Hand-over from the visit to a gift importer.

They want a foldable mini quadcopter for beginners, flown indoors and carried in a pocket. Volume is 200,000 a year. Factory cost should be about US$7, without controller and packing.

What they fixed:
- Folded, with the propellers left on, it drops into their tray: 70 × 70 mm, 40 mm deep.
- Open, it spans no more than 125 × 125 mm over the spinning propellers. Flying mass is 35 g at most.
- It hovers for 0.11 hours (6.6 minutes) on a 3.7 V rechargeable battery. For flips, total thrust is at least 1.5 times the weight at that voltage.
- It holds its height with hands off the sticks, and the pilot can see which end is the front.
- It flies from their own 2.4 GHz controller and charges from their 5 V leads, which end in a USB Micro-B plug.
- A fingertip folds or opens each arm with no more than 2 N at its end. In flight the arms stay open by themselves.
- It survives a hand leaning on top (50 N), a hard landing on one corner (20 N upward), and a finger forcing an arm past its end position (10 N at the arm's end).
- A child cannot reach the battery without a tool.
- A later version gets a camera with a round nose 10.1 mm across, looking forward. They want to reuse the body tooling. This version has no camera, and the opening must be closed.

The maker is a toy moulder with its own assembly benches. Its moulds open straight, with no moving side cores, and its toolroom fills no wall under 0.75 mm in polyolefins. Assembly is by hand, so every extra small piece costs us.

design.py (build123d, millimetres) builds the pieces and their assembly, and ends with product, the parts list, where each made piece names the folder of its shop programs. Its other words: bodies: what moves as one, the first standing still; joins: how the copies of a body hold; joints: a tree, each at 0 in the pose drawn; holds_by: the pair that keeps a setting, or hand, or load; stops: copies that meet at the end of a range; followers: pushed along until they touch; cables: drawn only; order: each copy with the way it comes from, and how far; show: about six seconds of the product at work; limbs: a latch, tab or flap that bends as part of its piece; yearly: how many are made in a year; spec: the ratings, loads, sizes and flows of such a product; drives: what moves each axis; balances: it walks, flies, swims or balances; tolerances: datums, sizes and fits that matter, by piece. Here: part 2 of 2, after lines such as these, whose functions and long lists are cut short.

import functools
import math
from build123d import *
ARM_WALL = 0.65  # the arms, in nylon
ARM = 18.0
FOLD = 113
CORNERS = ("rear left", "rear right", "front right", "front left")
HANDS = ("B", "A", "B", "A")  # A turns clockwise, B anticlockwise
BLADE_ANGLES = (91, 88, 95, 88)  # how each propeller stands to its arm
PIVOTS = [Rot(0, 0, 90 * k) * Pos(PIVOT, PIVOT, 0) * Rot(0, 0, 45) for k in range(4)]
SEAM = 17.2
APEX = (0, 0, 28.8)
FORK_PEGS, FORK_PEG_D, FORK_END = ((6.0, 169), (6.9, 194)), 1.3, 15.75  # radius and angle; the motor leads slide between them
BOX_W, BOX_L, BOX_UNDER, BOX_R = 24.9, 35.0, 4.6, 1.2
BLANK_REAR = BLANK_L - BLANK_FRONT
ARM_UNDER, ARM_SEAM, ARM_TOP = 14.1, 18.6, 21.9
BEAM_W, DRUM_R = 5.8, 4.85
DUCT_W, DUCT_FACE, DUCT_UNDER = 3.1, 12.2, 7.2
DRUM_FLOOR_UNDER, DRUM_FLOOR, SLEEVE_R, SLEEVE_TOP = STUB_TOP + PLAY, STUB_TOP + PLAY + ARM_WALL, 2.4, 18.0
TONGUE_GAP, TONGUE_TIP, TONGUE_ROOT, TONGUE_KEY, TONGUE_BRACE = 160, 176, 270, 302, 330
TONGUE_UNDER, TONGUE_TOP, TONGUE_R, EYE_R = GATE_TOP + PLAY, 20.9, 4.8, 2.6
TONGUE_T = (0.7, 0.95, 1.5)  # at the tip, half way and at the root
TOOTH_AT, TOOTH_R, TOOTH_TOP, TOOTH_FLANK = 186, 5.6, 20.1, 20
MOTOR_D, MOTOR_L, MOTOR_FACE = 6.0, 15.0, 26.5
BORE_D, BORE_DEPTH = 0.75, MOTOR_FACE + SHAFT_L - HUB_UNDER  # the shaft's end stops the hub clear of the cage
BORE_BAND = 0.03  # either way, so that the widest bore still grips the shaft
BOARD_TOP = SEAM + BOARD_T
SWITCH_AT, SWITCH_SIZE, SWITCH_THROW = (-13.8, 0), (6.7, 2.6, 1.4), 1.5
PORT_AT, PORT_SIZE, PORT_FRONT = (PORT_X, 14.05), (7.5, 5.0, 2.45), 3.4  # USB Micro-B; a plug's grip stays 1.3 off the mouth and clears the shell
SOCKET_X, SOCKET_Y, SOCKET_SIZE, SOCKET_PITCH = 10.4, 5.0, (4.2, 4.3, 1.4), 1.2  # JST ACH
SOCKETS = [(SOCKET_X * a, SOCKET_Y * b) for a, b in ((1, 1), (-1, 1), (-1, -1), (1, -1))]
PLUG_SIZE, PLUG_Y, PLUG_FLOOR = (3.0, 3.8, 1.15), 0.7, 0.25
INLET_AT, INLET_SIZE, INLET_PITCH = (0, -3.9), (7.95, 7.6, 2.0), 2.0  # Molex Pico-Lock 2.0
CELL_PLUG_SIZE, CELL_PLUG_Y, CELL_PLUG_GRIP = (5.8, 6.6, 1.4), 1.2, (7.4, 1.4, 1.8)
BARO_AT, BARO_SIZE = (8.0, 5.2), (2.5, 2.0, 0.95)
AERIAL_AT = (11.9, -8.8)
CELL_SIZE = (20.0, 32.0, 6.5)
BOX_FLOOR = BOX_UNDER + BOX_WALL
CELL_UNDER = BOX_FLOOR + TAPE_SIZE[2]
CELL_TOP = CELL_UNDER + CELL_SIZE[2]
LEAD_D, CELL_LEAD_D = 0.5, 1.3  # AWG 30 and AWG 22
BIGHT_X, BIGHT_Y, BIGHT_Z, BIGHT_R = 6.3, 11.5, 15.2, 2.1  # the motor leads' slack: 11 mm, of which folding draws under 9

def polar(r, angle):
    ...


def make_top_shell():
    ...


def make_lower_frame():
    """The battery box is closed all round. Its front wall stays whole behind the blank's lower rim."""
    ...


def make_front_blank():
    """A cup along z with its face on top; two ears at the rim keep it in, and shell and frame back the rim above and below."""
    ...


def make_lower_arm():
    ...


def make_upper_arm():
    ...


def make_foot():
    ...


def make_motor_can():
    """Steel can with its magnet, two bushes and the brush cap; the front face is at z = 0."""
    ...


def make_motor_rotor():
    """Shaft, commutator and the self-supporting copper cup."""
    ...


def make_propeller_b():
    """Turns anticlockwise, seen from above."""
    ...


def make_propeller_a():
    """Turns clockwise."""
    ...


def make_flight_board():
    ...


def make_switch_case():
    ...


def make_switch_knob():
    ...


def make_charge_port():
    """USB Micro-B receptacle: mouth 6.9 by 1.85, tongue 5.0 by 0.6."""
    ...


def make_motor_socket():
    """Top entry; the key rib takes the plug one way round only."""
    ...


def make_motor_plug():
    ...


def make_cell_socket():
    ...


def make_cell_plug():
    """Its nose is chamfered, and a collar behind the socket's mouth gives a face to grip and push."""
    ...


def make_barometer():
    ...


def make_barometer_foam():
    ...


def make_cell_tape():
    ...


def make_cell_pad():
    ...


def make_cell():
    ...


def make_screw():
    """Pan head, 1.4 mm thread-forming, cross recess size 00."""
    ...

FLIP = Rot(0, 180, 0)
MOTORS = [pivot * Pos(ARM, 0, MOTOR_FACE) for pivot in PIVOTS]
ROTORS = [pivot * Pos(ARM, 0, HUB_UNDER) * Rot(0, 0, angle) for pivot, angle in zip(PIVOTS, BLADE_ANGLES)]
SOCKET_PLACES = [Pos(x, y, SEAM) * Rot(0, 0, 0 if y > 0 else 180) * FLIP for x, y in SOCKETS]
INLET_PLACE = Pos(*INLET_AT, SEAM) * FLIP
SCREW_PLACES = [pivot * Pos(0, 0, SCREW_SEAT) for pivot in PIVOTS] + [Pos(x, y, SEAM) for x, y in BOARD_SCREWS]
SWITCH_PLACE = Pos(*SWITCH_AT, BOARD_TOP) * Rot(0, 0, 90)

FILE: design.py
if __name__ == "__main__":
    lower_arm, upper_arm, foot = make_lower_arm(), make_upper_arm(), make_foot()
    can, rotor, propeller_a, propeller_b = make_motor_can(), make_motor_rotor(), make_propeller_a(), make_propeller_b()
    socket, plug, screw = make_motor_socket(), make_motor_plug(), make_screw()
    assembly = Compound(children=[
        Location() * make_top_shell(),  # Top shell-1
        Location() * make_lower_frame(),  # Lower frame-1
        Pos(0, BLANK_REAR, SEAM) * Rot(90, 0, 0) * make_front_blank(),  # Front blank-1
        *[pivot * lower_arm for pivot in PIVOTS],  # Lower arm
        *[pivot * upper_arm for pivot in PIVOTS],  # Upper arm
        *[pivot * Pos(ARM, 0, 0) * foot for pivot in PIVOTS],  # Foot
        *[place * can for place in MOTORS[1::2]],  # Motor A can
        *[place * rotor for place in MOTORS[1::2]],  # Motor A rotor
        *[place * can for place in MOTORS[::2]],  # Motor B can
        *[place * rotor for place in MOTORS[::2]],  # Motor B rotor
        *[place * propeller_a for place in ROTORS[1::2]],  # Propeller A
        *[place * propeller_b for place in ROTORS[::2]],  # Propeller B
        Pos(0, 0, SEAM) * make_flight_board(),  # Flight board-1
        SWITCH_PLACE * make_switch_case(),  # Switch case-1
        SWITCH_PLACE * Pos(SWITCH_THROW / 2, 0, 0) * make_switch_knob(),  # Switch knob-1
        Pos(*PORT_AT, BOARD_TOP) * make_charge_port(),  # Charge port-1
        *[place * socket for place in SOCKET_PLACES],  # Motor socket
        *[place * plug for place in SOCKET_PLACES],  # Motor plug
        INLET_PLACE * make_cell_socket(),  # Cell socket-1
        INLET_PLACE * make_cell_plug(),  # Cell plug-1
        Pos(*BARO_AT, BOARD_TOP) * make_barometer(),  # Barometer-1
        Pos(*BARO_AT, BOARD_TOP) * make_barometer_foam(),  # Barometer foam-1
        Pos(0, 0, BOX_FLOOR) * make_cell_tape(),  # Cell tape-1
        INLET_PLACE * Pos(0, 0.36, INLET_SIZE[2]) * make_cell_pad(),  # Cell pad-1
        Pos(0, 0, CELL_UNDER) * make_cell(),  # Cell-1
        *[place * FLIP * screw for place in SCREW_PLACES],  # Screw
    ])


def spot(place, *point):
    return [round(v, 3) for v in (place * Pos(*point)).position]


def heading(place, *way):
    return [round(v, 3) for v in (place * Pos(*way)).position - place.position]


def copy(piece, k):
    """The name of corner k's motor or propeller."""
    return f"{piece.format(HANDS[k])}-{k // 2 + 1}"


def motor_lead(k, pole):
    """From the brush cap down, up the duct, along the beam, round the sleeve, through the gate and the fork, and by a bight over the cell to the plug."""
    side, z, bend = 0.3 * pole, DRUM_FLOOR + 0.6 + 0.27 * pole, 1.8
    riser, cap, wrap = DUCT_FACE + ARM_WALL + 0.7, MOTOR_FACE - MOTOR_L, SLEEVE_R + 0.4
    arm = [((riser + 2 * bend, side, cap), (0, 0, -1)), ((riser + 2 * bend, side, cap - 0.8), (0, 0, -1)), ((riser + bend, side, cap - 0.8 - bend), (-1, 0, 0)),
           ((riser, side, cap - 0.8), (0, 0, 1)), ((riser, side, z - bend), (0, 0, 1)), ((riser - bend, side, z), (-1, 0, 0)), ((DRUM_R + 2, 0, z), (-1, 0, 0))]
    arm += [((*polar(wrap, at), z), (*polar(1, at - 90), 0)) for at in (320, 280, 240)]
    gap = (Vector(*polar(*FORK_PEGS[0])) + Vector(*polar(*FORK_PEGS[1]))) / 2
    a, b = (math.copysign(1, v) for v in SOCKETS[k])
    mouth = spot(SOCKET_PLACES[k], pole * SOCKET_PITCH / 2, PLUG_Y + PLUG_SIZE[1] / 2, 0.85)
    low = BIGHT_Z + 0.27 * pole
    bight = [((BOX_W / 2 - 1, BIGHT_Y + BIGHT_R, z - 0.2), (-1, 0, -0.25)), ((BIGHT_X, BIGHT_Y + BIGHT_R, low), (-1, 0, 0)), ((BIGHT_X - BIGHT_R, BIGHT_Y, low), (0, -1, 0)),
             ((BIGHT_X, BIGHT_Y - BIGHT_R, low), (1, 0, 0)), ((abs(mouth[0]) - bend, BIGHT_Y - BIGHT_R, (3 * low + mouth[2]) / 4), (1, 0, 0.35))]
    body = [(spot(PIVOTS[k], gap.X, gap.Y, z), heading(PIVOTS[k], *polar(1, 165), 0)), *(([a * x, b * y, h], [a * u, b * v, w]) for (x, y, h), (u, v, w) in bight), (mouth, [0, -b, 0])]
    colours = {"A": ("#1c3fa8", "#c0281e"), "B": ("#151515", "#eeeeee")}[HANDS[k]]
    return {"d": LEAD_D, "finish": f"{colours[pole > 0]} plastic",
            "through": [[f"{CORNERS[k]} arm", spot(PIVOTS[k], *p), heading(PIVOTS[k], *w)] for p, w in arm] + [["body", p, w] for p, w in body]}


def cell_lead(pole):
    """From the protection board at the cell's rear end, forward in a shallow bow, and straight into the plug; red is plus, on pin 1."""
    mouth = spot(INLET_PLACE, pole * INLET_PITCH / 2, CELL_PLUG_Y + CELL_PLUG_SIZE[1] / 2 + CELL_PLUG_GRIP[1], INLET_SIZE[2] / 2)
    end, x = CELL_SIZE[1] / 2 - 1, 3 * mouth[0]
    points = [([x, end, CELL_TOP], [0, -1, 0.4]), ([x, end - 5, CELL_TOP + CELL_LEAD_D * 0.7], [0, -1, 0.05]), (mouth, [0, -1, 0])]
    return {"d": CELL_LEAD_D, "finish": "#c0281e plastic" if pole > 0 else "black plastic", "through": [["body", p, w] for p, w in points]}


def aerial():
    """A quarter wave of 31 mm, laid in a curve under the roof."""
    x, y = AERIAL_AT
    points = [([x, y, BOARD_TOP], [0, 0, 1]), ([x - 1.5, y + 1.5, BOARD_TOP + 4], [-1, 0.9, 0.6]), ([2, -5.5, 23], [-1, 0, 0]), ([-5.5, -1, 23], [-0.3, 1, 0]), ([-3, 5.5, 23], [1, 0.7, 0])]
    return {"d": LEAD_D, "finish": "white plastic", "through": [["body", p, w] for p, w in points]}


def arm_steps(k):
    n = k + 1
    return {"group": f"arm {n}", "steps": [
        {"put": [f"Lower arm-{n}"]},
        {"put": [f"Foot-{n}"], "from": [0, 0, -1], "travel": 6},
        {"put": [copy("Motor {} can", k), copy("Motor {} rotor", k)], "from": [0, 0, 1], "travel": 14},
        {"put": [f"Upper arm-{n}"], "from": [0, 0, 1], "travel": 18}]}


FOUR = range(4)
BLACK = "#1b1b1c plastic"
MOTOR_NAME = "brushed coreless motor 0615, 3.7 V 0.8 A, 55000 rpm, 0.8 mm shaft, {}"
SWITCH_NAME = "slide switch MSK-12C02, SPDT 12 V 0.3 A"
FOLD_ALL = lambda angle: {f"{corner} fold": angle for corner in CORNERS}
SPIN_ALL = lambda angle: {f"{corner} rotor": angle if hand == "B" else -angle for corner, hand in zip(CORNERS, HANDS)}
PARK = {f"{corner} rotor": 135 - FOLD - angle for corner, angle in zip(CORNERS, BLADE_ANGLES)}

product = {
    "name": "Folding palm quadcopter",
    "yearly": 200000,
    "pieces": {
        "Top shell": {"folder": "top_shell", "material": "ABS", "finish": "#b9babc paint"},
        "Lower frame": {"folder": "lower_frame", "material": "ABS", "finish": BLACK},
        "Front blank": {"folder": "front_blank", "material": "ABS", "finish": BLACK},
        "Lower arm": {"folder": "lower_arm", "material": "PA6", "finish": BLACK},
        "Upper arm": {"folder": "upper_arm", "material": "PA6", "finish": BLACK},
        "Foot": {"folder": "foot", "material": "TPE", "finish": "black rubber"},
        "Propeller A": {"folder": "propeller_a", "material": "PP", "finish": "#2c2d2d plastic"},
        "Propeller B": {"folder": "propeller_b", "material": "PP", "finish": "#2c2d2d plastic"},
        "Flight board": {"folder": "flight_board", "material": "FR4", "finish": "#1d6b3a plastic"},
        "Barometer foam": {"folder": "barometer_foam", "material": "foam", "finish": "#303030 plastic"},
        "Cell tape": {"folder": "cell_tape", "material": "foam", "finish": "white plastic"},
        "Cell pad": {"folder": "cell_pad", "material": "foam", "finish": "#303030 plastic"},
        "Motor A can": {"bought": MOTOR_NAME.format("clockwise"), "material": "steel DC01", "finish": "nickel", "grams": 1.55},
        "Motor A rotor": {"bought": MOTOR_NAME.format("clockwise"), "material": "stainless steel 420", "finish": "steel", "grams": 0.25},
        "Motor B can": {"bought": MOTOR_NAME.format("anticlockwise"), "material": "steel DC01", "finish": "nickel", "grams": 1.55},
        "Motor B rotor": {"bought": MOTOR_NAME.format("anticlockwise"), "material": "stainless steel 420", "finish": "steel", "grams": 0.25},
        "Switch case": {"bought": SWITCH_NAME, "material": "PA6", "finish": "nickel", "grams": 0.06},
        "Switch knob": {"bought": SWITCH_NAME, "material": "PA6", "finish": "#c9b78e plastic", "grams": 0.01},
        "Charge port": {"bought": "USB Micro-B receptacle, Molex 105017, 5 V 1.8 A", "material": "stainless steel 304", "finish": "nickel", "grams": 0.2},
        "Motor socket": {"bought": "JST ACH 2-way socket BM02B-ACHSS, 2 A", "material": "PA6", "finish": "#e8e0c8 plastic", "grams": 0.03},
        "Motor plug": {"bought": "JST ACH 2-way plug ACHR-02V-S, 2 A", "material": "PA6", "finish": "white plastic", "grams": 0.02},
        "Cell socket": {"bought": "Molex Pico-Lock 2.0 2-way socket 205338, 5.5 A on AWG 22", "material": "PA6", "finish": "black plastic", "grams": 0.15},
        "Cell plug": {"bought": "Molex Pico-Lock 2.0 2-way plug 205341, 5.5 A on AWG 22", "material": "PA6", "finish": "black plastic", "grams": 0.08},
        "Barometer": {"bought": "pressure sensor BMP280", "material": "stainless steel 304", "finish": "nickel", "grams": 0.01},
        "Cell": {"bought": "lithium-polymer pouch cell 652030, 3.7 V 250 mAh 25C, 32 long with a protection circuit that opens at 5 A and has its own thermistor", "finish": "aluminium", "grams": 7.2},
        "Screw": {"bought": "TAPPING 1.4x4"},
    },
    "bodies": {
        "body": ["Top shell-1"],
        "knob": ["Switch knob-1"],
        **{f"{CORNERS[k]} arm": [f"Lower arm-{k + 1}", f"Upper arm-{k + 1}", f"Foot-{k + 1}", copy("Motor {} can", k)] for k in FOUR},
        **{f"{CORNERS[k]} propeller": [copy("Propeller {}", k), copy("Motor {} rotor", k)] for k in FOUR},
    },
    "joins": [
        *[[f"Upper arm-{k + 1}", f"Lower arm-{k + 1}", "snap"] for k in FOUR],
        *[[f"Foot-{k + 1}", f"Lower arm-{k + 1}", "snap"] for k in FOUR],
        *[[copy("Motor {} can", k), f"Lower arm-{k + 1}", "press"] for k in FOUR],
        *[[copy("Propeller {}", k), copy("Motor {} rotor", k), "press"] for k in FOUR],
        *[[f"Motor socket-{k + 1}", "Flight board-1", "solder"] for k in FOUR],
        *[[f"Motor plug-{k + 1}", f"Motor socket-{k + 1}", "press"] for k in FOUR],
        *[[part, "Flight board-1", "solder"] for part in ("Switch case-1", "Charge port-1", "Cell socket-1", "Barometer-1")],
        ["Cell plug-1", "Cell socket-1", "press"],  # all five plugs also latch in their sockets; only their contacts' grip is drawn
        ["Barometer foam-1", "Flight board-1", "glue"],  # round its rim; the sensor's port stays open
        ["Cell pad-1", "Cell socket-1", "glue"],
        ["Cell-1", "Cell pad-1", "glue"],
        ["Cell tape-1", "Lower frame-1", "glue"],  # it sticks to the frame only, so the frame lifts off the cell
    ],
    "joints": [
        *[{"name": f"{CORNERS[k]} fold", "type": "hinge", "on": "body", "moves": f"{CORNERS[k]} arm", "at": spot(PIVOTS[k], 0, 0, ARM_SEAM), "axis": [0, 0, 1], "range": [0, FOLD],
           "holds_by": [f"Upper arm-{k + 1}", "Top shell-1"]} for k in FOUR],
        *[{"name": f"{CORNERS[k]} rotor", "type": "hinge", "on": f"{CORNERS[k]} arm", "moves": f"{CORNERS[k]} propeller", "at": spot(MOTORS[k], 0, 0, -2), "axis": [0, 0, 1]} for k in FOUR],
        {"name": "power", "type": "slide", "on": "body", "moves": "knob", "at": spot(SWITCH_PLACE, 0, 0.6, 0.7), "axis": [0, -1, 0], "range": [0, SWITCH_THROW], "holds_by": ["Switch knob-1", "Switch case-1"]},
    ],
    "stops": [
        *[{"joint": f"{CORNERS[k]} fold", "at": at, "between": [f"Upper arm-{k + 1}", "Top shell-1"]} for k in FOUR for at in (0, FOLD)],
        *[{"joint": "power", "at": at, "between": ["Switch knob-1", "Switch case-1"]} for at in (0, SWITCH_THROW)],
    ],
    "limbs": [{"name": f"{CORNERS[k]} detent", "of": f"Upper arm-{k + 1}", "box": [[-TOOTH_R - 0.3, -DRUM_R - 0.3, TONGUE_UNDER - 0.1], [polar(TONGUE_R - TONGUE_T[2], TONGUE_ROOT)[0] - 0.15, polar(DRUM_R, TONGUE_TIP)[1] + 0.3, TONGUE_TOP + 0.04]],
               "at": spot(PIVOTS[k], *polar(TONGUE_R - TONGUE_T[2] / 2, TONGUE_ROOT - 1), ARM_SEAM), "axis": [0, 0, -1], "range": [0, 9.8]} for k in FOUR],
    "followers": [{"joint": f"{CORNERS[k]} detent", "between": [f"Upper arm-{k + 1}", "Top shell-1"], "toward": -1} for k in FOUR],
    # Direct drive, 0.64 N mm an ampere: 32,000 rpm at the rated torque, 1.15 N mm stalled. The propeller takes 0.33 N mm at 18,300 rpm in hover.
    # With 0.1 ohm in the supply, a burst of full throttle gives 23,500 rpm at 0.52 N mm and lifts 1.65 times the weight; 1.4 times with warm windings at 3.5 V.
    "drives": [{"joint": f"{CORNERS[k]} rotor", "by": [copy("Motor {} can", k), copy("Motor {} rotor", k)], "rated": 0.00045, "peak": 0.00115, "speed": 192000, "brake": False} for k in FOUR],
    "balances": True,
    "tolerances": {f"Propeller {hand}": {"features": [{"at": [0, 0, BORE_DEPTH / 2], "size": [-BORE_BAND, BORE_BAND]}]} for hand in "AB"},
    # Rails: VBAT, the cell, 3.7 V, 2 A in hover and 3.5 A at full throttle (3.9 A when full), by two AWG 22 leads to BT1.
    #   Four stalled motors would ask 6 to 7 A: the cell's protection opens at 5 A, under the plug's 5.5 A and the cell's 6.25 A.
    #   VM, 3.7 V, 5 A, from VBAT through Q5, which the slide switch turns on: off cuts the motors, the heading lamps D5 and D6, and the logic.
    #   +2V8, 40 mA, from VM by regulator U5: controller U1, radio U2, inertial sensor U3, barometer U4.
    #   VBUS, 5 V, 0.3 A, from the charge port J2 to charger U6 and its lamps, D7 (charging) and D8 (full). U1 senses it and keeps the motors off.
    # Motors, 0.86 A each at full throttle and at most 1.85 A stalled, each by two AWG 30 leads: rear left Q1 and J3, rear right Q2 and J4, front right Q3 and J5, front left Q4 and J6.
    #   U1 ramps them up, reads each one's shunt (R21 to R24), and stops all four when one takes over 1.3 A for 0.1 s.
    # The sensors are on the board; the aerial is a wire on pad J7. There are no brakes, encoders or fans.
    "cables": [*[motor_lead(k, pole) for k in FOUR for pole in (1, -1)], cell_lead(1), cell_lead(-1), aerial()],
    "order": [
        {"put": ["Top shell-1"]},
        {"put": ["Front blank-1"], "from": [0, 0, -1], "travel": 14},
        {"group": "board", "steps": [
            {"put": ["Flight board-1"]},
            {"put": ["Switch case-1", "Switch knob-1"], "from": [0, 0, 1], "travel": 5},
            {"put": ["Charge port-1", "Barometer-1"], "from": [0, 0, 1], "travel": 5},
            {"put": ["Cell socket-1", *[f"Motor socket-{k + 1}" for k in FOUR]], "from": [0, 0, -1], "travel": 5},
            {"put": ["Barometer foam-1"], "from": [0, 0, 1], "travel": 6},
            {"put": ["Cell pad-1"], "from": [0, 0, -1], "travel": 6}]},
        {"put": ["@board"], "from": [0, 0, -1], "travel": 12},
        {"put": ["Screw-5", "Screw-6"], "from": [0, 0, -1], "travel": 10},
        *[step for k in FOUR for step in (arm_steps(k), {"put": [f"@arm {k + 1}"], "from": [0, 0, -1], "travel": 20})],
        {"put": [f"Motor plug-{k + 1}" for k in FOUR], "from": [0, 0, -1], "travel": 18},
        {"put": ["Cell plug-1"], "path": [[0, 7, 0], [0, 0, -18]]},
        {"put": ["Cell-1"], "from": [0, 0, -1], "travel": 14},
        {"group": "base", "steps": [
            {"put": ["Lower frame-1"]},
            {"put": ["Cell tape-1"], "from": [0, 0, 1], "travel": 14}]},
        {"put": ["@base"], "from": [0, 0, -1], "travel": 20},
        {"put": [f"Screw-{k + 1}" for k in FOUR], "from": [0, 0, -1], "travel": 20},
        {"put": [copy("Propeller {}", k) for k in FOUR], "from": [0, 0, 1], "travel": 8},
    ],
    "show": [
        {"move": PARK, "seconds": 0.4},
        {"move": FOLD_ALL(FOLD), "seconds": 1.2},
        {"move": FOLD_ALL(0), "seconds": 1.2},
        {"move": {"power": SWITCH_THROW}, "seconds": 0.3},
        {"light": True, "seconds": 0.3},
        {"move": SPIN_ALL(2160), "seconds": 3, "steady": True},
    ],
    # Loads: a hand that leans on it, a hard landing on one foot, and a finger that forces an arm against its stops.
    "spec": {"grams": 26, "volts": 3.7, "watts": 7.8, "run_hours": 0.11,
             "loads": [{"on": "Top shell-1", "newtons": 50, "way": [0, 0, -1], "at": list(APEX)}, {"on": "Foot-1", "newtons": 20, "way": [0, 0, 1]}, {"joint": "rear left fold", "newtons": 10}]},
}
